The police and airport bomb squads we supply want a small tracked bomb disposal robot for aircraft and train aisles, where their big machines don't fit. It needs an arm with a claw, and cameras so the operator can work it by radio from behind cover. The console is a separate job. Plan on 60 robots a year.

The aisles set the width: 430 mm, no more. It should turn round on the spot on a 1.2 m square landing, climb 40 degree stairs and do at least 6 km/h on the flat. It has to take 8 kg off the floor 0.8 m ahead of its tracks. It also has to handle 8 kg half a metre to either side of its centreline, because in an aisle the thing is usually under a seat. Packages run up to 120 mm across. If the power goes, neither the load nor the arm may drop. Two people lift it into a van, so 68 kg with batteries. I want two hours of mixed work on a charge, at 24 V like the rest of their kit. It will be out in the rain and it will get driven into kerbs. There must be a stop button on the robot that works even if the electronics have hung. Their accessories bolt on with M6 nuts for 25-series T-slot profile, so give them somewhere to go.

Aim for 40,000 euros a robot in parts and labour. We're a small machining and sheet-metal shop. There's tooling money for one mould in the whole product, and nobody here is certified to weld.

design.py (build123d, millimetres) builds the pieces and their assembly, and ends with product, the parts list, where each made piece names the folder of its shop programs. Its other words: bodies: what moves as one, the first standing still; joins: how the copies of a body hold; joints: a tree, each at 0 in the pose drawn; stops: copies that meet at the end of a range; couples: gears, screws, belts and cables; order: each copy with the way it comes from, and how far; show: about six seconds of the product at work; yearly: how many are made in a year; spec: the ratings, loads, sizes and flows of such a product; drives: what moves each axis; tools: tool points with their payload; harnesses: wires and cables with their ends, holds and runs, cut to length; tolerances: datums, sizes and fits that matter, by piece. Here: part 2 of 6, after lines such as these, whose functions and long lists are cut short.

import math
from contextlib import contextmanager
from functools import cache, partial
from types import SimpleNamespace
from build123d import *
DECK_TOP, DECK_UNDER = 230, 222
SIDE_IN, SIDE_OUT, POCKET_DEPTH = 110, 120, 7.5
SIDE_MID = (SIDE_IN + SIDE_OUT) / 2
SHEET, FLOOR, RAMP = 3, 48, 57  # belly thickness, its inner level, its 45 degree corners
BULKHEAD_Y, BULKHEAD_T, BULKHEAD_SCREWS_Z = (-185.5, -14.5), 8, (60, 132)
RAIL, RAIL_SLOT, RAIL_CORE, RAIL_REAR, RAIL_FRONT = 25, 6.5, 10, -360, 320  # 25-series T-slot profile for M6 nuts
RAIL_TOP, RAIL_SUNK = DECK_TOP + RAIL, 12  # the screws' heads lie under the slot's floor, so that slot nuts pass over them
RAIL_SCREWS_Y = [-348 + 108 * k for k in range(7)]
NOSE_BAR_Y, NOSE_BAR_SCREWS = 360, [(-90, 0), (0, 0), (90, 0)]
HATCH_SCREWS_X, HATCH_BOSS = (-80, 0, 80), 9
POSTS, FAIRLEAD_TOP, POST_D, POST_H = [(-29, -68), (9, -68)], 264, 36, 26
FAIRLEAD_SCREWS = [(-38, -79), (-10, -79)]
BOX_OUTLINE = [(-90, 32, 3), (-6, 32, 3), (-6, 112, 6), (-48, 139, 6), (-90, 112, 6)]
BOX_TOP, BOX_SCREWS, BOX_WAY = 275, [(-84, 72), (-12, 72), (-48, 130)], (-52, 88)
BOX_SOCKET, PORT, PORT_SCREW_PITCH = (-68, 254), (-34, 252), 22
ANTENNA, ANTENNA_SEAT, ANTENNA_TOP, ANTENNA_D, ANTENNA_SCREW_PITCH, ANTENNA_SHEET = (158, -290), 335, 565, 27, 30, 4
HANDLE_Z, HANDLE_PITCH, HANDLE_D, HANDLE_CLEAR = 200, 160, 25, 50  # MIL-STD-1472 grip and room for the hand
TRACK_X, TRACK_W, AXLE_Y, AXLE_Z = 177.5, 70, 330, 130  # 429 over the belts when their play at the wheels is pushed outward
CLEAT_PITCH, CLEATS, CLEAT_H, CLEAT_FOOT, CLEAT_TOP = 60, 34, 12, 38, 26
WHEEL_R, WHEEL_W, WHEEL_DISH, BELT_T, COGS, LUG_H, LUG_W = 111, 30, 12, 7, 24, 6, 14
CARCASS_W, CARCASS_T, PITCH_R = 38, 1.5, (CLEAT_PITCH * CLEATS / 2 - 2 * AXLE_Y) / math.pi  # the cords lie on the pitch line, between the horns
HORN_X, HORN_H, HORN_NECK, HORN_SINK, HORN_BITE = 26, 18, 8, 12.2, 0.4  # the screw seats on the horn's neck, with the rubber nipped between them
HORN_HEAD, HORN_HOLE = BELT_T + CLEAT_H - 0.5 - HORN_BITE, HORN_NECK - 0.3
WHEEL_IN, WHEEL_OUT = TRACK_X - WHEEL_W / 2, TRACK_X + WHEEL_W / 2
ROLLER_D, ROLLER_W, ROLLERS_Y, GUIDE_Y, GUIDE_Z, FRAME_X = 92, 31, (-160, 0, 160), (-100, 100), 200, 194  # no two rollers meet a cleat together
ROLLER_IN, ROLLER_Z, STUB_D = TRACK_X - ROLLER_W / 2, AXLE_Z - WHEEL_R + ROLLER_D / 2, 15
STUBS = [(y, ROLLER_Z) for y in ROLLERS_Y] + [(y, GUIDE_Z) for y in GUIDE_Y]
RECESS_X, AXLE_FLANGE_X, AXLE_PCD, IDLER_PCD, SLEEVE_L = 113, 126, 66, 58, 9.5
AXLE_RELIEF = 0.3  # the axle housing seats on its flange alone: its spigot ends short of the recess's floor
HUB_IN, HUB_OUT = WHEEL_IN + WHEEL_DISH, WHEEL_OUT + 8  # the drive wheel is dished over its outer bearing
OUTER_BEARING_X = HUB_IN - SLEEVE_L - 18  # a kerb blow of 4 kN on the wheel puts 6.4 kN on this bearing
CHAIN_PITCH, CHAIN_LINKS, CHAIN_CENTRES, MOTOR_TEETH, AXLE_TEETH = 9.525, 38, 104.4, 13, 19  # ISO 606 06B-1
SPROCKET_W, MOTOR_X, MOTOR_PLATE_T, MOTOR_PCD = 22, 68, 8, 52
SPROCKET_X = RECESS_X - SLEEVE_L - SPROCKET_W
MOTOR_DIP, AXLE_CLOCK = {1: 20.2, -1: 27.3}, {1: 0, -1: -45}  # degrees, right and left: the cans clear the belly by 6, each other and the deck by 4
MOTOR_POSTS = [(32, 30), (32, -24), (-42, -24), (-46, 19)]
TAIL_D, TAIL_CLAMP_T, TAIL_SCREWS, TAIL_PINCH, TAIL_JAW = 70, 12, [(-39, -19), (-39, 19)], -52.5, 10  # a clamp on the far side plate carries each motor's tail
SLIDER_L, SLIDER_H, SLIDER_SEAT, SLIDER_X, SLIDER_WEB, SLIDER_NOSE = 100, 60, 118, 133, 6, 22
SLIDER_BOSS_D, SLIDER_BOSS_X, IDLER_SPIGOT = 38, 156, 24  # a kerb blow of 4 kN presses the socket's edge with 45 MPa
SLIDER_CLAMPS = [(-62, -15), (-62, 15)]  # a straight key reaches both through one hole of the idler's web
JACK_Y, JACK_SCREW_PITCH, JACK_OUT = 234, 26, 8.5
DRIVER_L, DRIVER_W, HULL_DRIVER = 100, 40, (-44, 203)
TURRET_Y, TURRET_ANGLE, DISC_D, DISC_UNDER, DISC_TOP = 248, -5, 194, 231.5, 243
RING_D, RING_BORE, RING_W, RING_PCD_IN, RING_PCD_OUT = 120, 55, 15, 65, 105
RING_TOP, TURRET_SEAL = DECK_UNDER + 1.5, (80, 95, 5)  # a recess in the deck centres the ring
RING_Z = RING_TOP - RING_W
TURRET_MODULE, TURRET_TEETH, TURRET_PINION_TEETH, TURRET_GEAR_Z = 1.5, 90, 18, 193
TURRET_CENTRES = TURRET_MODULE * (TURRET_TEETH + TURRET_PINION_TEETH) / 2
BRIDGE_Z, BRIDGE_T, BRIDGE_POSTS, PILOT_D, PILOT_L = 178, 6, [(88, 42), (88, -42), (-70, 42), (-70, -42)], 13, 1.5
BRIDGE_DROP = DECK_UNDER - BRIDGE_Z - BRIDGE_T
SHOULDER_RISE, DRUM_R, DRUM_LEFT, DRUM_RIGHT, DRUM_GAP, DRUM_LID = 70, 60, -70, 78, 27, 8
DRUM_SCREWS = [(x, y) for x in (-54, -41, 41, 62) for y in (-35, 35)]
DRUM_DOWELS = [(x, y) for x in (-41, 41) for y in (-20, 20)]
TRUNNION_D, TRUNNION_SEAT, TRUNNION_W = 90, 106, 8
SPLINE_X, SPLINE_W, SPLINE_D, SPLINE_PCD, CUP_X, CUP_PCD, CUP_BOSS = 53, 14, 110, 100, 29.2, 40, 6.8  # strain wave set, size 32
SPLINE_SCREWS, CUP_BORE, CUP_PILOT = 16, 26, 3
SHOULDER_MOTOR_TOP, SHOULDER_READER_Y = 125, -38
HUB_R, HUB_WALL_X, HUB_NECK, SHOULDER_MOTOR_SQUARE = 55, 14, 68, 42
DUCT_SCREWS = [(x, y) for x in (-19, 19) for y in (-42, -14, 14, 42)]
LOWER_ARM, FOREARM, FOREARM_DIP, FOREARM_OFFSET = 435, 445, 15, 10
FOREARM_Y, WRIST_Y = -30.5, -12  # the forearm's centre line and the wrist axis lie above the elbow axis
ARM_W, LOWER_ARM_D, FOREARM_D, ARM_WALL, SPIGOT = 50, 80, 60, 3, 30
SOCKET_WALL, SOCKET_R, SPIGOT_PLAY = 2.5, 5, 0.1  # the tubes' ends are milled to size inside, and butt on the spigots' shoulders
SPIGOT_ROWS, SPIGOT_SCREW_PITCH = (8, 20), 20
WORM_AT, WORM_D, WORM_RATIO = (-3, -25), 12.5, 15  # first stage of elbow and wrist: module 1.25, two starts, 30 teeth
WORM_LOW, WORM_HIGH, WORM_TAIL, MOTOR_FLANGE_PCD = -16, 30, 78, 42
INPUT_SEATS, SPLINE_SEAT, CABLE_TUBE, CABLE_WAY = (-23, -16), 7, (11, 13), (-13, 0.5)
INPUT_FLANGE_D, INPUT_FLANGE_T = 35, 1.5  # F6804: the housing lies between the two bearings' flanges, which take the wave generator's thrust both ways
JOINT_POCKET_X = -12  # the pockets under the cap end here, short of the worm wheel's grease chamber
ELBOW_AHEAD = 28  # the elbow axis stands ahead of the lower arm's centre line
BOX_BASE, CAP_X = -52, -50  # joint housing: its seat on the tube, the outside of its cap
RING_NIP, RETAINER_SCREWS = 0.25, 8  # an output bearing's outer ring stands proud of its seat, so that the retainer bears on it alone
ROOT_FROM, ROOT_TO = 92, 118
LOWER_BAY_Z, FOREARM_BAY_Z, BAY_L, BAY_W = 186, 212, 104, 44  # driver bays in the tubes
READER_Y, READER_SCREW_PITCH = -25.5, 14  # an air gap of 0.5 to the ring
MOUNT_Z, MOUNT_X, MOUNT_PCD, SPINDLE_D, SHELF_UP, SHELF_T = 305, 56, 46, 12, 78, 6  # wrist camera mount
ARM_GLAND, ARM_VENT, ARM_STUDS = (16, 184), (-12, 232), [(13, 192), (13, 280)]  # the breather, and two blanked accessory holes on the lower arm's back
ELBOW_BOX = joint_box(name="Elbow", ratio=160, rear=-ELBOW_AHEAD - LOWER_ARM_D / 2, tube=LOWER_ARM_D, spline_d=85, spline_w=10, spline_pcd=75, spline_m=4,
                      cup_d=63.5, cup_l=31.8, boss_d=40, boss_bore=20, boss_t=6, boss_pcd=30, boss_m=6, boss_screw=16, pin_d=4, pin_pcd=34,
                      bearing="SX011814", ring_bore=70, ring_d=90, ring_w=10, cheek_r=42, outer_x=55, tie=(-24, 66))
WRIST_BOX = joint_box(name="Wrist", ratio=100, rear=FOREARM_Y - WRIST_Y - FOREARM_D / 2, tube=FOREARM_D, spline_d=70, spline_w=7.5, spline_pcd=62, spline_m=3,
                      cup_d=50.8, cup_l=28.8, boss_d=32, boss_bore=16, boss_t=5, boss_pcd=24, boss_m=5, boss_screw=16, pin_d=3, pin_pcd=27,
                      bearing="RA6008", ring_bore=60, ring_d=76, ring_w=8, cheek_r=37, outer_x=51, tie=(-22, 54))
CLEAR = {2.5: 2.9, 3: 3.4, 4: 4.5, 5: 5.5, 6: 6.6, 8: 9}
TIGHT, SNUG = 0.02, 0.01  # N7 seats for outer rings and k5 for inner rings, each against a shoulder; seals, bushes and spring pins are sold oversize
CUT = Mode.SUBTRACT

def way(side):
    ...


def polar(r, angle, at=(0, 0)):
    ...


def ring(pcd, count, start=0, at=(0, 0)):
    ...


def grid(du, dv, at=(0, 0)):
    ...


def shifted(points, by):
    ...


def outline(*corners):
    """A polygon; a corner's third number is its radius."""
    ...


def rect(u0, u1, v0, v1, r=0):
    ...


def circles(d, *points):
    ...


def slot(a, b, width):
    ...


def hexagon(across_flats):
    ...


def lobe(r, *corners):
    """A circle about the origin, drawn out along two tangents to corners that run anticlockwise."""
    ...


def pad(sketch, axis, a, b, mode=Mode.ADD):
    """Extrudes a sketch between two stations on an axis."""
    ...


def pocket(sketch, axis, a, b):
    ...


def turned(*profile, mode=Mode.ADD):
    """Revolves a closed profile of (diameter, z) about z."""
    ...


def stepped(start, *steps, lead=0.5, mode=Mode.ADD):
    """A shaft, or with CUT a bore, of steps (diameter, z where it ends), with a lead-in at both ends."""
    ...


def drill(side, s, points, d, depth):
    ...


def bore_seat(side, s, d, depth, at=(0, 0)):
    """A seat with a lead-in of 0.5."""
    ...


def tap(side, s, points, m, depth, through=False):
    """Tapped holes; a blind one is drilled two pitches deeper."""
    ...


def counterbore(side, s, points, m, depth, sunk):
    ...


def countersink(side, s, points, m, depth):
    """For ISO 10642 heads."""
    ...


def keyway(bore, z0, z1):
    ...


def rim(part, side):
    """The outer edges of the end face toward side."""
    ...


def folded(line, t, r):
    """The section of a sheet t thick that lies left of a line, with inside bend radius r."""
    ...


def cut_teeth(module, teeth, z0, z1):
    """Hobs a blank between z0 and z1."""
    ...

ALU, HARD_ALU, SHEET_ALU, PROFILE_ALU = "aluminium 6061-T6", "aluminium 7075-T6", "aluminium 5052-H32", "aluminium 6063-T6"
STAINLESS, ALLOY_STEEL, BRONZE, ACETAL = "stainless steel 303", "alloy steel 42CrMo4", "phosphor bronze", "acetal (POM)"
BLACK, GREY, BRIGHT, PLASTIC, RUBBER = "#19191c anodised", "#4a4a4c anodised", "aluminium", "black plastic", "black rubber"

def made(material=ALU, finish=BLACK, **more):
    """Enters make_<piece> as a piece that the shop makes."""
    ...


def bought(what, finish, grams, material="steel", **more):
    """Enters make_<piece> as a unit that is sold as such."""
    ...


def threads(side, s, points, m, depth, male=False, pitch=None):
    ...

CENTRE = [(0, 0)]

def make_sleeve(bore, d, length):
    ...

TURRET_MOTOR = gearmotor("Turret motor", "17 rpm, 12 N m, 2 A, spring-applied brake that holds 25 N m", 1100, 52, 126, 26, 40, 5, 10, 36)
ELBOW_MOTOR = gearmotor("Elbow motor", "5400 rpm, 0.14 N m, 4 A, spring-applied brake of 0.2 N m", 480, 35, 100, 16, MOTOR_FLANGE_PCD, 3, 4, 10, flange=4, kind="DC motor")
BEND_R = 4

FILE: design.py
@made()
def make_fairlead_base():
    (left, y), (right, _) = POSTS
    with BuildPart() as part:
        pad(rect(left - 18, right + 18, y - 18, y + 18, 5), "Z", DECK_TOP, FAIRLEAD_TOP)
        pad(outline((left - 18, y), (left - 18, y - 26, 4), (left + 12, y - 48, 6), (right + 18, y - 20, 4), (right + 18, y)), "Z", DECK_TOP, DECK_TOP + 6)
        for x in (left, right):
            pocket(rect(x - 12, x + 12, y - 24, y - 8, 3.5), "Z", FAIRLEAD_TOP - 14, FAIRLEAD_TOP)
        tap("+Z", FAIRLEAD_TOP, POSTS, 6, 12)
        tap("-Z", DECK_TOP, FAIRLEAD_SCREWS, 4, 7)
    return part.part


@made(ACETAL, PLASTIC)
def make_fairlead_post():
    with BuildPart() as part:
        turned((6.6, 0), (POST_D - 6, 0), (POST_D - 6, 12), (POST_D, 17), (POST_D, POST_H, 4), (21, POST_H), (19, POST_H - 1), (19, POST_H - 5), (6.6, POST_H - 5))
    return part.part


def rail_section():
    lip = RAIL / 2 - 2.2
    with BuildSketch() as sketch:
        RectangleRounded(RAIL, RAIL, 1.5)
        half = [(RAIL / 2 + 1, RAIL_SLOT / 2), (lip, RAIL_SLOT / 2), (lip, 7), (8.5, 7), (RAIL_CORE / 2, 3.5)]
        tee = outline(*half, *[(u, -v) for u, v in half[::-1]])
        with PolarLocations(0, 4):
            add(tee, mode=CUT)
    return sketch.sketch


@made(PROFILE_ALU, BRIGHT)
def make_rail():
    with BuildPart() as part:
        pad(rail_section(), "Y", RAIL_REAR, RAIL_FRONT)
        counterbore("+Z", RAIL / 2, [(0, y) for y in RAIL_SCREWS_Y], 4, RAIL, RAIL_SUNK)
    return part.part


@bought("stepped slot nut M6 for 25-series profile", "zinc steel", 6, threads=threads("+Z", 2, CENTRE, 6, 6.5))
def make_slot_nut():
    with BuildPart() as part:
        pad(outline((-6.5, 0), (6.5, 0), (6.5, -1.7), (3.9, -4.5), (-3.9, -4.5), (-6.5, -1.7)), "Y", -7, 7)
        pad(rect(-3.15, 3.15, -7, 7), "Z", 0, 2)
        tap("+Z", 2, CENTRE, 6, 6.5, True)
    return part.part


@made(finish=BRIGHT)
def make_nose_bar():
    with BuildPart() as part:
        pad(rect(-102, 102, -11, 11, 2), "Z", 0, SHEET)
        drill("-Z", 0, NOSE_BAR_SCREWS, CLEAR[4], SHEET)
    return part.part


@made()
def make_deck_box():
    rear = BOX_OUTLINE[0][1]
    with BuildPart() as part:
        pad(outline(*BOX_OUTLINE), "Z", DECK_TOP, BOX_TOP)
        chamfer(rim(part, "+Z"), 1.5)
        pocket(outline((-86, rear + 4, 5.5), (-10, rear + 4, 5.5), (-10, 60, 5.5), (-18, 66, 3), (-18, 106, 6), (-48, 124, 6), (-78, 106, 6), (-78, 66, 3), (-86, 60, 5.5)), "Z", DECK_TOP, BOX_TOP - 3)
        tap("-Z", DECK_TOP, BOX_SCREWS, 4, 10)
        drill("-Y", rear, [BOX_SOCKET], 16.2, 4)
        drill("-Y", rear, [PORT], 9, 4)  # a spare way for an accessory's lead
        tap("-Y", rear, grid(PORT_SCREW_PITCH, 0, PORT), 3, 4, True)
    return part.part


@made("stainless steel 304", "stainless steel")
def make_port_cover():
    with BuildPart() as part:
        pad(rect(-16, 16, -8, 8, 2), "Z", 0, SHEET)
        drill("-Z", 0, grid(PORT_SCREW_PITCH, 0), CLEAR[3], SHEET)
    return part.part


@bought("M12 panel socket, 8 poles, 2 A, IEC 61076-2-101", "nickel", 18, "brass", threads=threads("+Z", 0, CENTRE, 16, 11, True) + threads("+Z", 11, CENTRE, 12, 8, True, 1))
def make_mast_socket():
    with BuildPart() as part:
        stepped(-11, (16, 0), (20, 3), (12, 11))
    return part.part


@bought("M12 cable plug for field wiring, 8 poles, 2 A, IEC 61076-2-101", PLASTIC, 20, "PA6", threads=threads("-Z", 0, CENTRE, 12, 8, pitch=1))
def make_mast_plug():
    with BuildPart() as part:
        turned((12, 0), (16, 0), (16, 11), (13, 12), (13, 26), (8, 34), (0, 34), (0, 8), (12, 8))
    return part.part


@bought("tubular bow handle 25 x 160 mm, aluminium, 1000 N, tapped M6", BLACK, 110, "aluminium", threads=threads("-Z", 0, grid(HANDLE_PITCH, 0), 6, 12))
def make_carry_handle():
    out = HANDLE_CLEAR + HANDLE_D / 2
    with BuildPart() as part:
        with BuildLine(Plane.XZ):
            FilletPolyline((-HANDLE_PITCH / 2, 0), (-HANDLE_PITCH / 2, out), (HANDLE_PITCH / 2, out), (HANDLE_PITCH / 2, 0), radius=25)
        with BuildSketch():
            with Locations((-HANDLE_PITCH / 2, 0)):
                Circle(HANDLE_D / 2)
        sweep()
        tap("-Z", 0, grid(HANDLE_PITCH, 0), 6, 12, True)
    return part.part


ANTENNA_LINE = [(SIDE_MID - 14, RAIL_TOP), (SIDE_MID + 22, RAIL_TOP), (SIDE_MID + 22, ANTENNA_SEAT - ANTENNA_SHEET), (ANTENNA[0] + 22, ANTENNA_SEAT - ANTENNA_SHEET)]


@made(SHEET_ALU)
def make_antenna_bracket():
    with BuildPart() as part:
        pad(folded(ANTENNA_LINE, ANTENNA_SHEET, BEND_R), "Y", -30, 30)
        drill("-Z", RAIL_TOP, grid(0, ANTENNA_SCREW_PITCH, (SIDE_MID, 0)), CLEAR[6], ANTENNA_SHEET)
        drill("+Z", ANTENNA_SEAT, [(ANTENNA[0], 0)], 16.2, ANTENNA_SHEET)
    return part.part


@bought("omnidirectional antenna 2.4 GHz, 50 ohm, bending base, stud mount, SMA socket", PLASTIC, 190, "ABS", threads=threads("+Z", 0, CENTRE, 16, 10, True))
def make_antenna():
    with BuildPart() as part:
        top = ANTENNA_TOP - ANTENNA_SEAT
        turned((0, -10), (16, -10), (16, 0), (30, 0), (30, 8), (22, 12), (22, 34), (36, 38), (36, 52, 2), (ANTENNA_D, 58), (ANTENNA_D, top, 2), (0, top))
    return part.part


# ================================================================ Running gear
def on_belt(s):
    """The place on the belt's inner face, s along the pitch line from the middle of the top run; z points outward."""
    arc = CLEAT_PITCH * CLEATS / 2 - 2 * AXLE_Y
    lap, s = divmod(s + AXLE_Y, CLEAT_PITCH * CLEATS / 2)
    return Rot(180 * lap, 0, 0) * Pos(0, min(s - AXLE_Y, AXLE_Y), 0) * Rot(-180 * max(s - 2 * AXLE_Y, 0) / arc, 0, 0) * Pos(0, 0, WHEEL_R)


HORNS = [on_belt(2 * CLEAT_PITCH * k) * Pos(x, 0, 0) for k in range(CLEATS // 2) for x in (-HORN_X, HORN_X)]


def cleat():
    with BuildPart() as part:
        # Its ends are square: bevels would bare the horns' screws
        pad(outline((-CLEAT_FOOT / 2, BELT_T - 3), (CLEAT_FOOT / 2, BELT_T - 3), (CLEAT_TOP / 2, BELT_T + CLEAT_H, 3), (-CLEAT_TOP / 2, BELT_T + CLEAT_H, 3)), "X", -TRACK_W / 2, TRACK_W / 2)
    return part.part


def drive_lug():
    with BuildPart() as part:
        pad(outline((-9, 2), (-9, -LUG_H, 4), (9, -LUG_H, 4), (9, 2)), "X", -LUG_W / 2, LUG_W / 2)
    return part.part


def belt_band(r):
    return slot((-AXLE_Y, 0), (AXLE_Y, 0), 2 * r)


def track_moulding():
    outer, inner = cleat(), drive_lug()
    with BuildPart() as part:
        pad(belt_band(WHEEL_R + BELT_T), "X", -TRACK_W / 2, TRACK_W / 2)
        pocket(belt_band(WHEEL_R), "X", -TRACK_W / 2, TRACK_W / 2)
        with Locations(*[on_belt(CLEAT_PITCH * k) for k in range(CLEATS)]):
            add(outer)
        with Locations(*[on_belt(CLEAT_PITCH * k / 2) for k in range(2 * CLEATS)]):
            add(inner)
        with Locations(*[on_belt(CLEAT_PITCH * (k + 0.25)) for k in range(CLEATS)]):  # left by the mould's ribs, on which the carcass lies
            Box(TRACK_W, 2, 2 * (PITCH_R - CARCASS_T / 2 - WHEEL_R) + 0.02, mode=CUT)
    return part.part


@bought("endless rubberised aramid cord carcass 2040 x 38 x 1.5, 15 kN, 0.1% stretch at 400 N", "yellow fabric", 145, "fabric")
def make_belt_carcass():
    with BuildPart() as part:
        pad(belt_band(PITCH_R + CARCASS_T / 2), "X", -CARCASS_W / 2, CARCASS_W / 2)
        pocket(belt_band(PITCH_R - CARCASS_T / 2), "X", -CARCASS_W / 2, CARCASS_W / 2)
    return part.part


@made("rubber NR", RUBBER)
def make_track_belt():
    moulding, carcass = track_moulding(), make_belt_carcass()
    with BuildPart() as part:
        add(moulding)
        add(carcass, mode=CUT)
        with Locations(*[place * Pos(0, 0, BELT_T + CLEAT_H) for place in HORNS]):
            Cylinder(HORN_HOLE / 2, BELT_T + CLEAT_H + 1, align=(Align.CENTER, Align.CENTER, Align.MAX), mode=CUT)
            Cone(0, HORN_SINK / 2, HORN_SINK / 2, align=(Align.CENTER, Align.CENTER, Align.MAX), mode=CUT)
    return part.part


@made(ACETAL, PLASTIC)
def make_guide_horn():
    apex = HORN_HEAD - HORN_BITE - 1.12 * 5
    with BuildPart() as part:
        turned((5, apex + 2.5), (7, apex + 3.5), (HORN_NECK, apex + 3.5), (HORN_NECK, 0), (18, 0), (18, -4), (11, -HORN_H), (0, -HORN_H), (0, -10.6), (4.2, -10.6), (4.2, -9), (5, -9))
    return part.part


def cog_wheel(hub):
    """Rim with a pocket for each drive lug, and a pierced web; z = 0 is the face toward the hull."""
    lug_pocket = rect(WHEEL_R - LUG_H - 0.5, WHEEL_R + 10, -9.5, 9.5, 4.3)
    with BuildSketch() as rim_outline:
        Circle(WHEEL_R)
        with PolarLocations(0, COGS):
            add(lug_pocket, mode=CUT)
    with BuildSketch() as dish:
        Circle(WHEEL_R - 10)
        Circle(hub / 2, mode=CUT)
    with BuildPart() as part:
        pad(rim_outline.sketch, "Z", 0, WHEEL_W)
        pocket(dish.sketch, "Z", 0, WHEEL_DISH)
        pocket(dish.sketch, "Z", WHEEL_W - WHEEL_DISH, WHEEL_W)
        drill("+Z", WHEEL_W, ring(136, 6), 52, WHEEL_W)
    return part.part


@made()
def make_drive_wheel():
    hub, top = 46, HUB_OUT - WHEEL_IN
    wheel = cog_wheel(hub)
    with BuildPart() as part:
        add(wheel)
        pocket(circles(hub + 2), "Z", 0, WHEEL_DISH)
        pad(circles(hub), "Z", WHEEL_W, top)
        bore_seat("-Z", WHEEL_DISH, 20, top)
        keyway(20, WHEEL_DISH, top)
    return part.part


@made()
def make_idler_wheel():
    wheel = cog_wheel(70)
    with BuildPart() as part:
        add(wheel)
        drill("+Z", WHEEL_W, CENTRE, 40, WHEEL_W)
        bore_seat("+Z", WHEEL_W, 47 - TIGHT, 28)
        tap("+Z", WHEEL_W, ring(IDLER_PCD, 4, 45), 4, 9)
    return part.part


@made()
def make_hub_cap():
    with BuildPart() as part:
        turned((41, 0), (68, 0), (68, 3), (47, 3), (47, 12), (43, 14), (0, 14), (0, 12), (41, 12))
        drill("+Z", 3, ring(IDLER_PCD, 4, 45), CLEAR[4], 3)
    return part.part


@made(HARD_ALU)
def make_idler_axle():
    with BuildPart() as part:
        stepped(SLIDER_WEB + 0.5, (IDLER_SPIGOT + TIGHT, SLIDER_BOSS_X - SLIDER_SEAT), (28, WHEEL_IN + 2 - SLIDER_SEAT), (20 + SNUG, WHEEL_OUT - 0.5 - SLIDER_SEAT))
        tap("+Z", WHEEL_OUT - 0.5 - SLIDER_SEAT, CENTRE, 8, 15)
        tap("-Z", SLIDER_WEB + 0.5, CENTRE, 6, 15)
    return part.part


@made()
def make_idler_slider():
    with BuildPart() as part:
        pad(rect(SLIDER_NOSE - SLIDER_L, SLIDER_NOSE, 0.1 - SLIDER_H / 2, SLIDER_H / 2 - 0.1, 7), "Z", 0, SLIDER_X - SLIDER_SEAT)
        pad(circles(SLIDER_BOSS_D), "Z", 0, SLIDER_BOSS_X - SLIDER_SEAT)
        bore_seat("+Z", SLIDER_BOSS_X - SLIDER_SEAT, IDLER_SPIGOT, SLIDER_BOSS_X - SLIDER_SEAT - SLIDER_WEB)
        countersink("-Z", 0, CENTRE, 6, SLIDER_WEB)
        for y, z in SLIDER_CLAMPS:
            pocket(slot((y - 6, z), (y + 6, z), CLEAR[8]), "Z", 0, SLIDER_X - SLIDER_SEAT)
    return part.part


@made()
def make_jack_block():
    with BuildPart() as part:
        pad(rect(-8, 8, -21, 21, 2), "Z", 0, 2 * JACK_OUT)
        counterbore("+Z", 2 * JACK_OUT, grid(0, JACK_SCREW_PITCH), 6, 2 * JACK_OUT, 2 * JACK_OUT - 7)
        tap("+X", 8, [(0, JACK_OUT)], 8, 16, True)
    return part.part


@made()
def make_axle_housing():
    with BuildPart() as part:
        stepped(RECESS_X + AXLE_RELIEF, (53.95, SIDE_OUT), (77, AXLE_FLANGE_X), (56, AXLE_SEAL_X + 7))
        stepped(RECESS_X + AXLE_RELIEF, (47 - TIGHT, AXLE_SEAL_X - 1), (32, AXLE_SEAL_X), (35, AXLE_SEAL_X + 7), mode=CUT)
        drill("+Z", AXLE_FLANGE_X, ring(AXLE_PCD, 4, 45), CLEAR[5], AXLE_FLANGE_X - SIDE_OUT)
    return part.part


AXLE_KEYS, AXLE_SEAL_X = (SPROCKET_W / 2, (HUB_IN + HUB_OUT) / 2 - SPROCKET_X), HUB_IN - SLEEVE_L + 1


@made(STAINLESS, "stainless steel")
def make_drive_axle():
    inner, outer, end = RECESS_X - SPROCKET_X, OUTER_BEARING_X - SPROCKET_X, HUB_OUT - 0.5 - SPROCKET_X
    with BuildPart() as part:
        stepped(0.5, (19.97, inner), (20 + SNUG, inner + 14), (25, outer), (20 + SNUG, outer + 18), (19.97, end))
        for z in AXLE_KEYS:
            pocket(slot((0, z - 6), (0, z + 6), 6), "X", 6.5, 11)
        tap("+Z", end, CENTRE, 8, 15)
        tap("-Z", 0.5, CENTRE, 8, 15)
    return part.part


@made(STAINLESS, "stainless steel")
def make_axle_sleeve():
    with BuildPart() as part:
        stepped(0, (25, SLEEVE_L))
        Hole(10.05)
    return part.part


@made("stainless steel 304", "stainless steel")
def make_end_washer():
    return make_sleeve(CLEAR[8], 27, SHEET)


@made(HARD_ALU)
def make_stub_axle():
    with BuildPart() as part:
        stepped(0, (20, ROLLER_IN - 2 - SIDE_OUT), (18.5, ROLLER_IN - SIDE_OUT), (STUB_D - SNUG, FRAME_X - SIDE_OUT))
        tap("+Z", FRAME_X - SIDE_OUT, CENTRE, 8, 15)
        tap("-Z", 0, CENTRE, 8, 17)
    return part.part


@made(ACETAL, PLASTIC)
def make_roller():  # two treads run on the belt's smooth face, astride its lugs
    tread, groove, seat = (ROLLER_W - LUG_W) / 2 - 1.5, ROLLER_D - 2 * (LUG_H + 1), 27.92
    with BuildPart() as part:
        half = [(groove, tread), (ROLLER_D, tread), (ROLLER_D, 1), (ROLLER_D - 2, 0), (0, 0)]
        turned(*half, *[(d, ROLLER_W - z) for d, z in half[::-1]])
        stepped(0, (seat, 7), (22, ROLLER_W - 7), (seat, ROLLER_W), mode=CUT)
        drill("-Z", 0, ring(54, 6), 16, ROLLER_W)
    return part.part


@made("HDPE", PLASTIC)
def make_track_guide():
    top = AXLE_Z + WHEEL_R - LUG_H
    with BuildPart() as part:
        pad(outline((-215, top - 12, 4), (-175, top, 60), (175, top, 60), (215, top - 12, 4), (215, top - 22, 4), (115, GUIDE_Z - 16, 12), (-115, GUIDE_Z - 16, 12), (-215, top - 22, 4)), "X", ROLLER_IN, FRAME_X)
        drill("+X", FRAME_X, [(y, GUIDE_Z) for y in GUIDE_Y], STUB_D + 0.1, 32)
        for y in (-43, 43):
            pocket(slot((y - 23, GUIDE_Z + 8), (y + 23, GUIDE_Z + 8), 30), "X", ROLLER_IN, FRAME_X)
    return part.part


@made(SHEET_ALU)
def make_track_frame():
    with BuildPart() as part:
        pad(outline((-185, 48, 12), (185, 48, 12), (208, 130, 30), (175, 216, 16), (-175, 216, 16), (-208, 130, 30)), "X", FRAME_X, FRAME_X + SHEET)
        drill("-X", FRAME_X, STUBS, CLEAR[8], SHEET)
        for y0, y1 in ((-165, -28), (-10, 165)):  # the window cover comes out through the front one
            pocket(rect(y0, y1, 88, 187, 14), "X", FRAME_X, FRAME_X + SHEET)
    return part.part


@made()
def make_motor_plate():
    with BuildPart() as part:
        pad(outline((38, 37, 6), (38, -31, 6), (-49, -31, 6), (-54, 26, 7), (-24, 37, 12)), "Z", 0, MOTOR_PLATE_T)
        Hole(20.05)
        counterbore("+Z", MOTOR_PLATE_T, ring(MOTOR_PCD, 4, 45), 5, MOTOR_PLATE_T, 2)
        tap("+Z", MOTOR_PLATE_T, MOTOR_POSTS, 6, MOTOR_PLATE_T, True)
    return part.part


@made()
def make_tail_clamp(slit=True):
    u, v = TAIL_SCREWS[1]
    half = [(u - 6, v + 6, 6), (u - 6, TAIL_JAW, 3.5), (TAIL_PINCH - 4.5, TAIL_JAW, 1)]
    with BuildPart() as part:
        pad(lobe(TAIL_D / 2 + 4.5, *half, *[(a, -b, c) for a, b, c in half[::-1]]), "Z", 0, TAIL_CLAMP_T)
        bore_seat("+Z", TAIL_CLAMP_T, TAIL_D + 0.1, TAIL_CLAMP_T)
        if slit:
            pocket(rect(TAIL_PINCH - 5, 0, -2, 2), "Z", 0, TAIL_CLAMP_T)
        drill("+Y", TAIL_JAW, [(TAIL_PINCH, TAIL_CLAMP_T / 2)], CLEAR[4], TAIL_JAW)
        tap("-Y", -TAIL_JAW, [(TAIL_PINCH, TAIL_CLAMP_T / 2)], 4, TAIL_JAW, True)
        tap("+Z", TAIL_CLAMP_T, TAIL_SCREWS, 5, TAIL_CLAMP_T, True)
    return part.part


POST_L = SIDE_IN - MOTOR_X - MOTOR_PLATE_T


@bought(f"hexagon standoff M6 x {POST_L}, male and female", "zinc steel", 20, threads=threads("+Z", 0, CENTRE, 6, 8, True) + threads("+Z", POST_L, CENTRE, 6, 14))
def make_motor_post():
    with BuildPart() as part:
        pad(hexagon(10), "Z", 0, POST_L)
        pad(circles(6), "Z", -8, 0)
        tap("+Z", POST_L, CENTRE, 6, 14, True)
    return part.part


TRACK_MOTOR = "planetary gear motor 24 V 450 W, 235 rpm (275 unloaded), 18 N m, 24 A, with encoder and spring-applied brake"


@bought(TRACK_MOTOR, "black steel", 3600, threads=threads("+Z", 0, ring(MOTOR_PCD, 4, 45), 5, 12))
def make_track_motor():
    with BuildPart() as part:
        stepped(-174, (TAIL_D, -146), (80, -50), (62, 0), (40, 4), lead=1)
        tap("+Z", 0, ring(MOTOR_PCD, 4, 45), 5, 12, True)
        drill("+Z", 4, CENTRE, 14.1, 24)
    return part.part


@bought(TRACK_MOTOR, "steel", 70)
def make_track_motor_shaft():
    with BuildPart() as part:
        stepped(-20, (14, 38))
        pad(rect(0, 9, -2.5, 2.5), "Z", 16, 36)  # its key
    return part.part


def sprocket_r(teeth):
    return CHAIN_PITCH / 2 / math.sin(math.pi / teeth)


def sprocket(teeth, bore, hub, key_w, key_top):
    """A roller seat lies on -x."""
    with BuildPart() as part:
        pad(circles(hub), "Z", 0, SPROCKET_W)
        pad(circles(2 * sprocket_r(teeth) + 5), "Z", SPROCKET_W - 5.3, SPROCKET_W)
        gap = Pos(sprocket_r(teeth), 0) * lobe(3.2, (5, -5.5), (5, 5.5))
        with BuildSketch(Plane.XY.offset(SPROCKET_W)):
            with PolarLocations(0, teeth, 180):
                add(gap)
        extrude(amount=-5.3, mode=CUT)
        Hole(bore / 2)
        pocket(rect(0, key_top, -key_w / 2, key_w / 2), "Z", 0, SPROCKET_W)
    return part.part


@bought("sprocket 06B-1, 19 teeth, bore 20, keyway 6", "blackened steel", 210)
def make_axle_sprocket():
    return sprocket(AXLE_TEETH, 20, 42, 6, 12.8)

@bought("sprocket 06B-1, 13 teeth, bore 14, keyway 5", "blackened steel", 95, threads=threads("+Y", 14, [(0, 7)], 5, 7))
def make_motor_sprocket():
    plain = sprocket(MOTOR_TEETH, 14, 28, 5, 9.3)
    with BuildPart() as part:
        add(plain)
        tap("+Y", 14, [(0, 7)], 5, 8, True)
    return part.part


def chain_rollers():
    """Roller centres about the axle, anticlockwise from the one behind it, and the angle of one on the motor's sprocket."""
    big, small, motor = sprocket_r(AXLE_TEETH), sprocket_r(MOTOR_TEETH), polar(CHAIN_CENTRES, -MOTOR_DIP[1])
    toward, spread = math.degrees(math.atan2(motor[1], motor[0])), math.degrees(math.acos((big - small) / math.hypot(*motor)))
    low, high = toward - spread, toward + spread
    on_big, on_small = AXLE_TEETH * (1 - spread / 180), MOTOR_TEETH * spread / 180
    run, leave = (CHAIN_LINKS - on_big - on_small) / 2, AXLE_TEETH * (180 + low) / 360

    def between(a, b, f):
        return a[0] + (b[0] - a[0]) * f, a[1] + (b[1] - a[1]) * f
    points = []
    for k in range(CHAIN_LINKS):
        t = k - leave
        if 0 <= t < run:
            points.append(between(polar(big, low), polar(small, low, motor), t / run))
        elif run <= t < run + on_small:
            seat = low + (t - run) * 360 / MOTOR_TEETH
            points.append(polar(small, seat, motor))
        elif run + on_small <= t < 2 * run + on_small:
            points.append(between(polar(small, high, motor), polar(big, high), (t - run - on_small) / run))
        else:
            points.append(polar(big, 180 + (k if t < 0 else k - CHAIN_LINKS) * 360 / AXLE_TEETH))
    return points, seat


@bought("roller chain 06B-1, simplex, 38 pitches", "blackened steel", 150)
def make_chain():
    rollers = chain_rollers()[0]
    links = [slot(a, b, 8) for a, b in zip(rollers, rollers[1:] + rollers[:1])]
    with BuildPart() as part:
        pad(circles(6.35, *rollers), "Z", -4.5, 4.5)
        for first, near in ((0, 2.9), (1, 4.2)):
            plates = Sketch([link.face() for link in links[first::2]])
            pad(plates, "Z", near, near + 1.2)
            pad(plates, "Z", -near, -near - 1.2)
    return part.part


def bulkhead(notch, screws):
    edge = [(SIDE_IN, FLOOR), (SIDE_IN, 70), (88, 70, 6.5), (88, 120, 6.5), (SIDE_IN, 120), (SIDE_IN, 144), (88, 144, 6.5)]  # cables pass through the notches
    right = [(88, 196, 3), (notch, 196, 6.5)] if notch < 88 else []
    with BuildPart() as part:
        pad(outline(*edge, *right, (notch, DECK_UNDER), (-88, DECK_UNDER), *[(-c[0], *c[1:]) for c in edge[::-1]]), "Y", -BULKHEAD_T / 2, BULKHEAD_T / 2)
        for x0, x1, top in ((-74, -7, 204), (7, 74, 184)) if right else ((-79, 79, 204),):  # the lower motor moves into the rear one's window as its chain wears
            pocket(rect(x0, x1, 62, top, 12), "Y", -BULKHEAD_T / 2, BULKHEAD_T / 2)
        tap("+X", SIDE_IN, [(0, z) for z in BULKHEAD_SCREWS_Z], 4, 11.5)
        tap("-X", -SIDE_IN, [(0, z) for z in BULKHEAD_SCREWS_Z], 4, 11.5)
        tap("+Z", DECK_UNDER, [(x, 0) for x in screws], 4, 10)
    return part.part


@made(finish=BRIGHT)
def make_bulkhead():
    return bulkhead(88, HATCH_SCREWS_X)


@made(finish=BRIGHT)
def make_front_bulkhead():  # the battery's leads pass its wide notch
    return bulkhead(64, HATCH_SCREWS_X[:1])


# ================================================================ Turret
SLEW_RING = "sealed bolted crossed roller bearing 55 x 120 x 15, static moment 1254 N m"


@bought(SLEW_RING, "steel", 600, "bearing steel")
def make_turret_bearing_outer_ring():
    with BuildPart() as part:
        turned((85.2, 0), (RING_D, 0), (RING_D, RING_W), (85.2, RING_W))
        counterbore("-Z", 0, ring(RING_PCD_OUT, 8, 22.5), 5, RING_W, 5.4)
    return part.part


@bought(SLEW_RING, "steel", 380, "bearing steel")
def make_turret_bearing_inner_ring():
    with BuildPart() as part:
        turned((RING_BORE, 0), (85, 0), (85, RING_W), (RING_BORE, RING_W))
        drill("-Z", 0, ring(RING_PCD_IN, 8, 22.5), CLEAR[5], RING_W)
    return part.part


@made()
def make_turret_disc():
    with BuildPart() as part:
        turned((26, RING_TOP - 3), (RING_BORE - 0.05, RING_TOP - 3), (RING_BORE - 0.05, RING_TOP), (TURRET_SEAL[0] - 2, RING_TOP), (TURRET_SEAL[0], RING_TOP + 1.5), (TURRET_SEAL[0], DISC_UNDER), (DISC_D, DISC_UNDER),
               (DISC_D, DISC_TOP - 1.5), (DISC_D - 3, DISC_TOP), (26, DISC_TOP))
        pocket(slot((0, 0), (-48, 0), 15), "Z", DISC_TOP - 9, DISC_TOP)  # cable way
        tap("-Z", RING_TOP, ring(RING_PCD_IN, 8, 22.5), 5, 11)
        drill("+Z", DISC_TOP, DRUM_DOWELS, 8, 7)
        counterbore("-Z", DISC_UNDER, DRUM_SCREWS, 6, 12, 6)
        tap("+Z", DISC_TOP, DUCT_SCREWS, 3, 5)
    return part.part


@made(SHEET_ALU)
def make_duct_cover():
    with BuildPart() as part:
        pad(rect(0.5 - DRUM_GAP, DRUM_GAP - 0.5, -48, 48, 2), "Z", 0, 2)
        drill("-Z", 0, DUCT_SCREWS, CLEAR[3], 2)
    return part.part


@made(HARD_ALU, GREY)
def make_turret_gear(teeth=True):
    top, tip = RING_Z - TURRET_GEAR_Z, TURRET_MODULE * (TURRET_TEETH + 2)
    with BuildPart() as part:
        turned((12, -5), (20, -5), (20, -1), (26, -1), (26, 0), (tip, 0), (tip, 12), (80, 12), (80, top), (RING_BORE - 0.05, top), (RING_BORE - 0.05, top + 3), (44, top + 3), (44, 4), (12, 4))
        counterbore("-Z", 0, ring(RING_PCD_IN, 8, 22.5), 5, top, 5)
        drill("-Z", 0, ring(104, 8), 18, 12)
        if teeth:
            cut_teeth(TURRET_MODULE, TURRET_TEETH, 0, 12)
    return part.part


def hex_bore(across_flats, z0, z1):
    pocket(hexagon(across_flats), "Z", z0, z1)
    pocket(circles(across_flats + 0.2), "Z", z0, z1)


@made("steel C45", "blackened steel")
def make_turret_pinion(teeth=True):
    with BuildPart() as part:
        stepped(0, (TURRET_MODULE * (TURRET_PINION_TEETH + 2), 14), (22, 22), lead=0)
        hex_bore(TURRET_MOTOR["shaft"], 0, 22)
        tap("+Y", 11, [(0, 18)], 4, 8, True)
        if teeth:
            cut_teeth(TURRET_MODULE, TURRET_PINION_TEETH, 0, 14)
    return part.part


SLIP_RING_SCREWS = ring(36, 3)


@made()
def make_turret_bridge():
    motor = (TURRET_CENTRES, 0)
    with BuildPart() as part:
        pad(rect(-80, 107, -52, 52, 10), "Z", 0, BRIDGE_T)
        pocket(rect(27, 53, -32, 32, 8.5), "Z", 0, BRIDGE_T)
        drill("-Z", 0, [motor], TURRET_MOTOR["boss"] + 0.03, BRIDGE_T)
        countersink("+Z", BRIDGE_T, ring(TURRET_MOTOR["pcd"], 4, 45, motor), 5, BRIDGE_T)
        counterbore("-Z", 0, BRIDGE_POSTS, 5, BRIDGE_T, PILOT_L)
        drill("+Z", BRIDGE_T, BRIDGE_POSTS, PILOT_D, PILOT_L)
        Hole(8)
        drill("-Z", 0, [(-48, 0)], 11, BRIDGE_T)
        tap("+Z", BRIDGE_T, SLIP_RING_SCREWS + grid(0, READER_SCREW_PITCH, (READER_Y, 0)), 3, BRIDGE_T, True)
    return part.part


@made()
def make_bridge_post():  # its two pilots set the turret gears' centres
    with BuildPart() as part:
        stepped(0.1 - PILOT_L, (PILOT_D + TIGHT, 0), (18, BRIDGE_DROP), (PILOT_D - 0.03, BRIDGE_DROP + PILOT_L - 0.1), lead=0.2)
        Hole(CLEAR[5] / 2)
    return part.part


SLIP_RING = "flanged capsule slip ring, 2 x 10 A and 6 x 2 A"


@bought(SLIP_RING, PLASTIC, 40, "PA6")
def make_slip_ring():
    with BuildPart() as part:
        stepped(-34, (24, -2.5), (44, 0))
        drill("+Z", 0, CENTRE, 12.1, 26)
        drill("+Z", 0, SLIP_RING_SCREWS, CLEAR[3], 2.5)
    return part.part


@bought(SLIP_RING, "brass", 10, "brass")
def make_slip_ring_rotor():
    with BuildPart() as part:
        stepped(-26, (11.95, 20))
    return part.part


ENCODER = "absolute magnetic encoder, ring 38 and reader, 3.3 V, PWM output"


@bought(ENCODER, "black steel", 14)
def make_encoder_ring():
    return make_sleeve(20.04, 38, 3)


@bought(ENCODER, PLASTIC, 6, "PA6")
def make_encoder_reader():
    with BuildPart() as part:
        pad(rect(-6, 8, -11, 11, 2), "Z", 0, 7)
        counterbore("+Z", 7, grid(0, READER_SCREW_PITCH), 3, 7, 3.5)
    return part.part


# ================================================================ Shoulder
def drum_outline():
    foot = 44
    with BuildSketch() as sketch:
        Circle(DRUM_R)
        add(rect(-foot, foot, -SHOULDER_RISE, 0))
        fillet(sketch.vertices().filter_by(lambda v: -SHOULDER_RISE + 1 < v.Y < -1), 14)
    return sketch.sketch


LEFT_LID_PCD = 106


@made()
def make_right_drum():
    face = DRUM_RIGHT - DRUM_LID
    with BuildPart() as part:
        pad(drum_outline(), "X", DRUM_GAP, face)
        bore_seat("-X", DRUM_GAP, TRUNNION_SEAT - 2 * TIGHT, TRUNNION_W)
        drill("-X", DRUM_GAP, CENTRE, 100, TRUNNION_W + 1.5)
        drill("+X", face, CENTRE, 86, face - DRUM_GAP)
        bore_seat("+X", face, SPLINE_D, face - SPLINE_X)
        tap("+X", SPLINE_X, ring(SPLINE_PCD, SPLINE_SCREWS), 5, 9)
        tap("-Z", -SHOULDER_RISE, [p for p in DRUM_SCREWS if p[0] > 0], 6, 13)
        drill("-Z", -SHOULDER_RISE, [p for p in DRUM_DOWELS if p[0] > 0], 8, 8)
    return part.part


@made()
def make_right_drum_lid():
    top, shoulder = DRUM_RIGHT - SPLINE_X - SPLINE_W, DRUM_RIGHT - DRUM_LID - SPLINE_X - SPLINE_W + 0.2
    with BuildPart() as part:
        turned((84, 0), (SPLINE_D - 0.05, 0), (SPLINE_D - 0.05, shoulder), (2 * DRUM_R - 2, shoulder), (2 * DRUM_R, shoulder + 1), (2 * DRUM_R, top - 3), (2 * DRUM_R - 6, top),
               (80, top), (80, top - 1), (0, top - 1), (0, top - 3), (84, top - 3))
        counterbore("+Z", top, ring(SPLINE_PCD, SPLINE_SCREWS), 5, top, 7)
    return part.part


@made()
def make_left_drum():
    face, web = DRUM_LEFT + DRUM_LID, -DRUM_GAP - TRUNNION_W - 1.5
    with BuildPart() as part:
        pad(drum_outline(), "X", face, -DRUM_GAP)
        bore_seat("+X", -DRUM_GAP, TRUNNION_SEAT - 2 * TIGHT, TRUNNION_W)
        drill("+X", -DRUM_GAP, CENTRE, 100, -DRUM_GAP - web)
        drill("+X", -DRUM_GAP, CENTRE, 96, -DRUM_GAP - face)
        tap("-X", face, ring(LEFT_LID_PCD, 6), 4, 10)
        tap("-Z", -SHOULDER_RISE, [p for p in DRUM_SCREWS if p[0] < 0], 6, 13)
        drill("-Z", -SHOULDER_RISE, [p for p in DRUM_DOWELS if p[0] < 0], 8, 8)
        drill("-Z", -SHOULDER_RISE, [(-48, 0)], 18, 26)  # cable way
    return part.part


@made()
def make_left_drum_lid():
    with BuildPart() as part:
        turned((90, -2), (95.9, -2), (95.9, 0), (2 * DRUM_R - 2, 0), (2 * DRUM_R, 1), (2 * DRUM_R, DRUM_LID - 3), (2 * DRUM_R - 6, DRUM_LID), (0, DRUM_LID), (0, 0.5), (90, 0.5))
        counterbore("+Z", DRUM_LID, ring(LEFT_LID_PCD, 6), 4, DRUM_LID, 4.5)
        tap("-Z", 0.5, grid(0, READER_SCREW_PITCH, (SHOULDER_READER_Y, 0)), 3, 4.6)
    return part.part


SHOULDER_ENCODER = "absolute magnetic encoder, face-read ring 64 x 88 and reader, 3.3 V, PWM output"


@bought(SHOULDER_ENCODER, "black steel", 60)
def make_shoulder_encoder_ring():  # a magnet: only its reader has leads
    with BuildPart() as part:
        turned((80, -6), (83.95, -6), (83.95, 0), (88, 0), (88, 7), (64, 7), (64, 5), (80, 5))
    return part.part


@bought(SHOULDER_ENCODER, PLASTIC, 6, "PA6")
def make_shoulder_reader():  # its top looks at the ring's face across 0.5
    return make_encoder_reader()


def tube_socket(depth, play=0, y=0):
    """The milled end of a tube, or with play the spigot that enters it."""
    wall = SOCKET_WALL + play
    return rect(wall - ARM_W / 2, ARM_W / 2 - wall, y + wall - depth / 2, y + depth / 2 - wall, SOCKET_R)


def spigot_screws(base, sense, across=0):
    """Four places on one face of a spigot that runs from z = base."""
    return [(across + u, base + sense * row) for u in (-SPIGOT_SCREW_PITCH / 2, SPIGOT_SCREW_PITCH / 2) for row in SPIGOT_ROWS]


@made()
def make_shoulder_hub():
    half, neck, mouth = ARM_W / 2, LOWER_ARM_D / 2, TRUNNION_D - 6
    with BuildSketch() as side:
        Circle(HUB_R)
        add(rect(-neck, neck, 0, HUB_NECK))
        fillet(side.vertices().filter_by(lambda v: 1 < v.Y < HUB_NECK - 1), 14)
    with BuildPart() as part:
        pad(side.sketch, "X", -half, half)
        pad(tube_socket(LOWER_ARM_D, SPIGOT_PLAY), "Z", HUB_NECK, HUB_NECK + SPIGOT)
        pad(circles(TRUNNION_D + 5), "X", -DRUM_GAP, DRUM_GAP)
        pad(circles(TRUNNION_D + TIGHT), "X", -DRUM_GAP - TRUNNION_W, DRUM_GAP + TRUNNION_W)
        pocket(circles(mouth), "X", -DRUM_GAP - TRUNNION_W, HUB_WALL_X)
        pocket(circles(mouth), "X", half, DRUM_GAP + TRUNNION_W)
        pad(circles(52), "X", half, CUP_X)
        pocket(rect(-19.5, 19.5, -31, 31, 8.5), "Z", 26.5, HUB_NECK + SPIGOT)
        bore_seat("+X", CUP_X, 28 - TIGHT, 7 + CUP_PILOT)
        drill("+X", CUP_X, CENTRE, 23, CUP_X - HUB_WALL_X)
        tap("+X", CUP_X, ring(CUP_PCD, 8, 22.5), 8, CUP_X - HUB_WALL_X, True)
        tap("+X", half, grid(SHOULDER_MOTOR_SQUARE, SHOULDER_MOTOR_SQUARE), 4, half - HUB_WALL_X, True)
        for face, sense in (("+Y", 1), ("-Y", -1)):
            tap(face, sense * (neck - SOCKET_WALL), spigot_screws(HUB_NECK, 1), 5, 8, True)
    return part.part


@made(STAINLESS, "stainless steel")
def make_centring_ring():  # centres the flexspline on the hub, and traps the input shaft's bearing
    with BuildPart() as part:
        stepped(-CUP_PILOT, (28 - TIGHT - 0.01, 0), (CUP_BORE - 0.01, 5), lead=0.3)
        Hole(11)
    return part.part


SHOULDER_MOTOR = "worm gear motor 24 V 120 W, 230 rpm, 2 N m, 5 A, spring-applied brake that holds 3 N m, hollow hexagon shaft"


@bought(SHOULDER_MOTOR, "zinc steel", 730)
def make_shoulder_motor():
    with BuildPart() as part:
        pad(rect(-26, 26, -26, 26, 5), "X", HUB_WALL_X - 30, HUB_WALL_X)
        pad(circles(26, (-1, 12)), "Z", 20, 31)
        pad(circles(36, (-1, 12)), "Z", 31, SHOULDER_MOTOR_TOP)
        drill("+X", HUB_WALL_X, CENTRE, 16.1, 26)
        drill("+X", HUB_WALL_X, grid(SHOULDER_MOTOR_SQUARE, SHOULDER_MOTOR_SQUARE), CLEAR[4], 30)
    return part.part


@bought(SHOULDER_MOTOR, "steel", 30)
def make_shoulder_motor_shaft():
    with BuildPart() as part:
        stepped(-26, (16, 0))
        pocket(hexagon(8.05), "Z", -26, 0)
    return part.part


@made(ALLOY_STEEL, "blackened steel")
def make_input_shaft():
    end, seat = SPLINE_X + SPLINE_W - 0.8, CUP_X - CUP_PILOT
    with BuildPart() as part:
        stepped(HUB_WALL_X + 1, (15 + SNUG, seat - 8.1), (14.3, seat - 7), (15 + SNUG, seat), (18, SPLINE_X), (13.97, end))
        pad(hexagon(8), "Z", 0, HUB_WALL_X + 1)
        pocket(slot((0, SPLINE_X + 4), (0, SPLINE_X + 9), 5), "X", 4, 8)
        tap("+Z", end, CENTRE, 4, 10)
    return part.part


STRAIN_WAVE = "strain wave reducer, high-torque cup component set 32, 160 to 1, 178 N m at 2000 rpm, 281 N m average"


@bought(STRAIN_WAVE, "grey steel", 445, "cast iron")
def make_circular_spline():
    with BuildPart() as part:
        stepped(0, (SPLINE_D, SPLINE_W))
        Hole(40.7)
        drill("-Z", 0, ring(SPLINE_PCD, SPLINE_SCREWS), CLEAR[5], SPLINE_W)
    return part.part


@bought(STRAIN_WAVE, "bright steel", 178, "alloy steel")
def make_flexspline():
    top = SPLINE_X + SPLINE_W - CUP_X
    with BuildPart() as part:
        turned((CUP_BORE, 0), (52, 0), (52, 0.5), (73, 0.5), (80.7, 4), (80.7, top), (77.8, top), (77.8, 4.4), (72, 1.5), (52, 1.5), (52, CUP_BOSS), (CUP_BORE, CUP_BOSS))
        drill("-Z", 0, ring(CUP_PCD, 8, 22.5), CLEAR[8], CUP_BOSS)
    return part.part


@bought(STRAIN_WAVE, "bright steel", 267, "bearing steel")
def make_wave_generator():
    top = SPLINE_W - 0.3
    with BuildPart() as part:
        turned((14, 0), (77.6, 0), (77.6, top), (58, top), (58, 7), (31, 7), (31, top), (14, top))
        pocket(rect(0, 9.3, -2.5, 2.5), "Z", 0, top)
    return part.part


# ================================================================ Arm tubes and driver bays
MOUNT_SCREWS = [polar(MOUNT_PCD / 2, mid + off) for mid in (90, 270) for off in (-40, 0, 40)]
BAY_SCREWS, DRIVER_SCREWS = grid(BAY_L + 14, 30), grid(DRIVER_L - 8, DRIVER_W - 8)
ELBOW_SCREWS = spigot_screws(LOWER_ARM + BOX_BASE, -1, ELBOW_AHEAD + WORM_AT[1])
FOREARM_SCREWS = spigot_screws(ROOT_TO, 1) + spigot_screws(FOREARM + BOX_BASE, -1, WRIST_Y + WORM_AT[1] - FOREARM_Y)


def box_tube(depth, z0, z1):
    pad(rect(-ARM_W / 2, ARM_W / 2, -depth / 2, depth / 2, ARM_WALL), "Z", z0, z1)
    pocket(rect(ARM_WALL - ARM_W / 2, ARM_W / 2 - ARM_WALL, ARM_WALL - depth / 2, depth / 2 - ARM_WALL), "Z", z0, z1)
    pocket(tube_socket(depth), "Z", z0, z0 + SPIGOT + 0.5)
    pocket(tube_socket(depth), "Z", z1, z1 - SPIGOT - 0.5)


def driver_bay(side, z):
    s = way(side).X * ARM_W / 2
    pocket(rect(-BAY_W / 2, BAY_W / 2, z - BAY_L / 2, z + BAY_L / 2, 4.5), "X", s, s * 0.8)
    tap(side, s, [(v, z + u) for u, v in BAY_SCREWS], 3, ARM_WALL, True)


@made(PROFILE_ALU)
def make_lower_arm_tube():
    with BuildPart() as part:
        box_tube(LOWER_ARM_D, HUB_NECK, LOWER_ARM + BOX_BASE)
        driver_bay("+X", LOWER_BAY_Z)
        drill("+Y", LOWER_ARM_D / 2, spigot_screws(HUB_NECK, 1), CLEAR[5], LOWER_ARM_D)
        drill("+X", ARM_W / 2, ELBOW_SCREWS, CLEAR[5], ARM_W)
        tap("-Y", -LOWER_ARM_D / 2, ARM_STUDS, 4, ARM_WALL, True)
        tap("-Y", -LOWER_ARM_D / 2, [ARM_VENT], 12, ARM_WALL, True)
    return part.part


@bought("pressure equalising vent M12 x 1.5", PLASTIC, 2, "PA6", threads=threads("+Z", 0, CENTRE, 12, 6, True))
def make_breather():
    with BuildPart() as part:
        turned((0, -6), (12, -6), (12, 0), (17, 0), (17, 7, 4), (0, 7))
    return part.part


@made(PROFILE_ALU)
def make_forearm_tube():
    with BuildPart() as part:
        box_tube(FOREARM_D, ROOT_TO, FOREARM + BOX_BASE)
        driver_bay("-X", FOREARM_BAY_Z)
        drill("+X", ARM_W / 2, FOREARM_SCREWS, CLEAR[5], ARM_W)
        tap("+X", ARM_W / 2, shifted(MOUNT_SCREWS, (0, MOUNT_Z)), 3, ARM_WALL, True)
        drill("+X", ARM_W / 2, [ARM_GLAND], 12.2, ARM_WALL)
    return part.part


@made(SHEET_ALU)
def make_bay_cover():
    with BuildPart() as part:
        pad(rect(-BAY_L / 2 - 13, BAY_L / 2 + 13, -26, 26, 5), "Z", 0, 2)
        drill("-Z", 0, BAY_SCREWS + DRIVER_SCREWS, CLEAR[3], 2)
    return part.part


# ================================================================ Elbow and wrist: one gearbox in two sizes
# A braked motor in the tube turns a small worm set, and that the wave generator of a strain wave set, which carries the joint's torque.
def box_outline(box):
    return outline((box.rear, BOX_BASE), (box.r, BOX_BASE, 14), (box.r, box.r, 14), (box.rear, box.r, 2))


def box_screws(box):
    return [(box.rear + 5.5, 14), (box.rear + 5.5, BOX_BASE + 9), (box.r - 9, BOX_BASE + 9), (box.r - 9, box.r - 9)]


def retainer_screws(box, bend=0):
    return ring(box.retainer_pcd, RETAINER_SCREWS, 180 / RETAINER_SCREWS - bend)


def spline_screws(box):
    """The circular spline's holes, but for those that lie over the worm."""
    return [p for p in ring(box.spline_pcd, 12, 15) if abs(p[0] - WORM_AT[1]) > 10]


WORM_CAP_SCREWS = grid(14, 22)


def joint_housing(box):
    left, end, wall = -ARM_W / 2, BOX_BASE - SPIGOT, box.r - 4
    with BuildPart() as part:
        pad(box_outline(box), "X", left, box.face_x)
        pad(tube_socket(box.tube, SPIGOT_PLAY, box.rear + box.tube / 2), "Z", end, BOX_BASE)
        bore_seat("+X", box.face_x, box.ring_d - SNUG, box.ring_w - RING_NIP)
        drill("+X", box.face_x, CENTRE, box.spline_d, box.face_x - SPLINE_SEAT)
        drill("+X", SPLINE_SEAT, CENTRE, box.cup_d + 3, 0.7)
        drill("+X", SPLINE_SEAT, CENTRE, 44, SPLINE_SEAT - INPUT_SEATS[1] - 7)
        drill("+X", SPLINE_SEAT, CENTRE, 32 - TIGHT, SPLINE_SEAT - left)
        for mouth, floor in ((left, INPUT_SEATS[0] + INPUT_FLANGE_T), (SPLINE_SEAT, INPUT_SEATS[1] + 7 - INPUT_FLANGE_T)):
            pocket(circles(INPUT_FLANGE_D + 0.5), "X", mouth, floor)
        for d, floor in ((17, WORM_HIGH - 0.1), (16.5, WORM_LOW), (16, WORM_LOW - 5)):  # each bearing passes freely to its own seat
            drill("+Z", box.r, [WORM_AT], d, box.r - floor)
        drill("-Z", end, [WORM_AT], 12.5, WORM_LOW - end)
        drill("-Z", end, [WORM_AT], ELBOW_MOTOR["boss"] + 0.1, 3)
        tap("-Z", end, ring(MOTOR_FLANGE_PCD, 4, 45, WORM_AT), 3, 7)
        tap("+Z", box.r, shifted(WORM_CAP_SCREWS, WORM_AT), 4, 8.2)
        for y in (box.rear + 9 * k for k in range(1, 5)):  # grooves beside the worm cap
            pocket(slot((15, y), (box.face_x - 5, y), 5), "Z", box.r - 1, box.r)
        tap("-X", left, box_screws(box), 4, 10)
        tap("-X", left, grid(0, READER_SCREW_PITCH, (READER_Y, 0)), 3, 5.3)
        tap("+X", box.face_x, retainer_screws(box), 3, 8.5)
        tap("+X", SPLINE_SEAT, spline_screws(box), box.spline_m, 9.5)
        drill("-Z", end, [CABLE_WAY], 11, -40 - end)  # cable way
        pocket(slot((CABLE_WAY[1], -43), (CABLE_WAY[1], -26), 13), "X", left, JOINT_POCKET_X)
        pocket(outline(*[(*p, 6.5) for p in ((20, -35), (wall, -35), (wall, wall - 18), (wall - 18, wall), (-4, wall), (-4, 20), (10, 20), (20, 10))]), "X", left, JOINT_POCKET_X)  # lightening pockets
        if box.rear < -box.r - 15:
            pocket(rect(box.rear + 4, -box.r - 1, BOX_BASE + 5, wall, 6.5), "X", -11, box.face_x)
        for side in ("+X", "-X"):
            tap(side, way(side).X * (ARM_W / 2 - SOCKET_WALL), spigot_screws(BOX_BASE, -1, WORM_AT[1]), 5, 8.8)
    return part.part


@made()
def make_elbow_housing():
    return joint_housing(ELBOW_BOX)


@made()
def make_wrist_housing():
    return joint_housing(WRIST_BOX)


def joint_retainer(box):
    """Clamps the output bearing's outer ring."""
    with BuildPart() as part:
        pad(box_outline(box), "X", box.retainer_x, box.retainer_x + box.retainer_t)
        drill("-X", box.retainer_x, CENTRE, box.ring_d - 6, box.retainer_t)
        countersink("+X", box.retainer_x + box.retainer_t, retainer_screws(box), 3, box.retainer_t)
    return part.part


@made(HARD_ALU)
def make_elbow_retainer():
    return joint_retainer(ELBOW_BOX)


@made(HARD_ALU)
def make_wrist_retainer():
    return joint_retainer(WRIST_BOX)
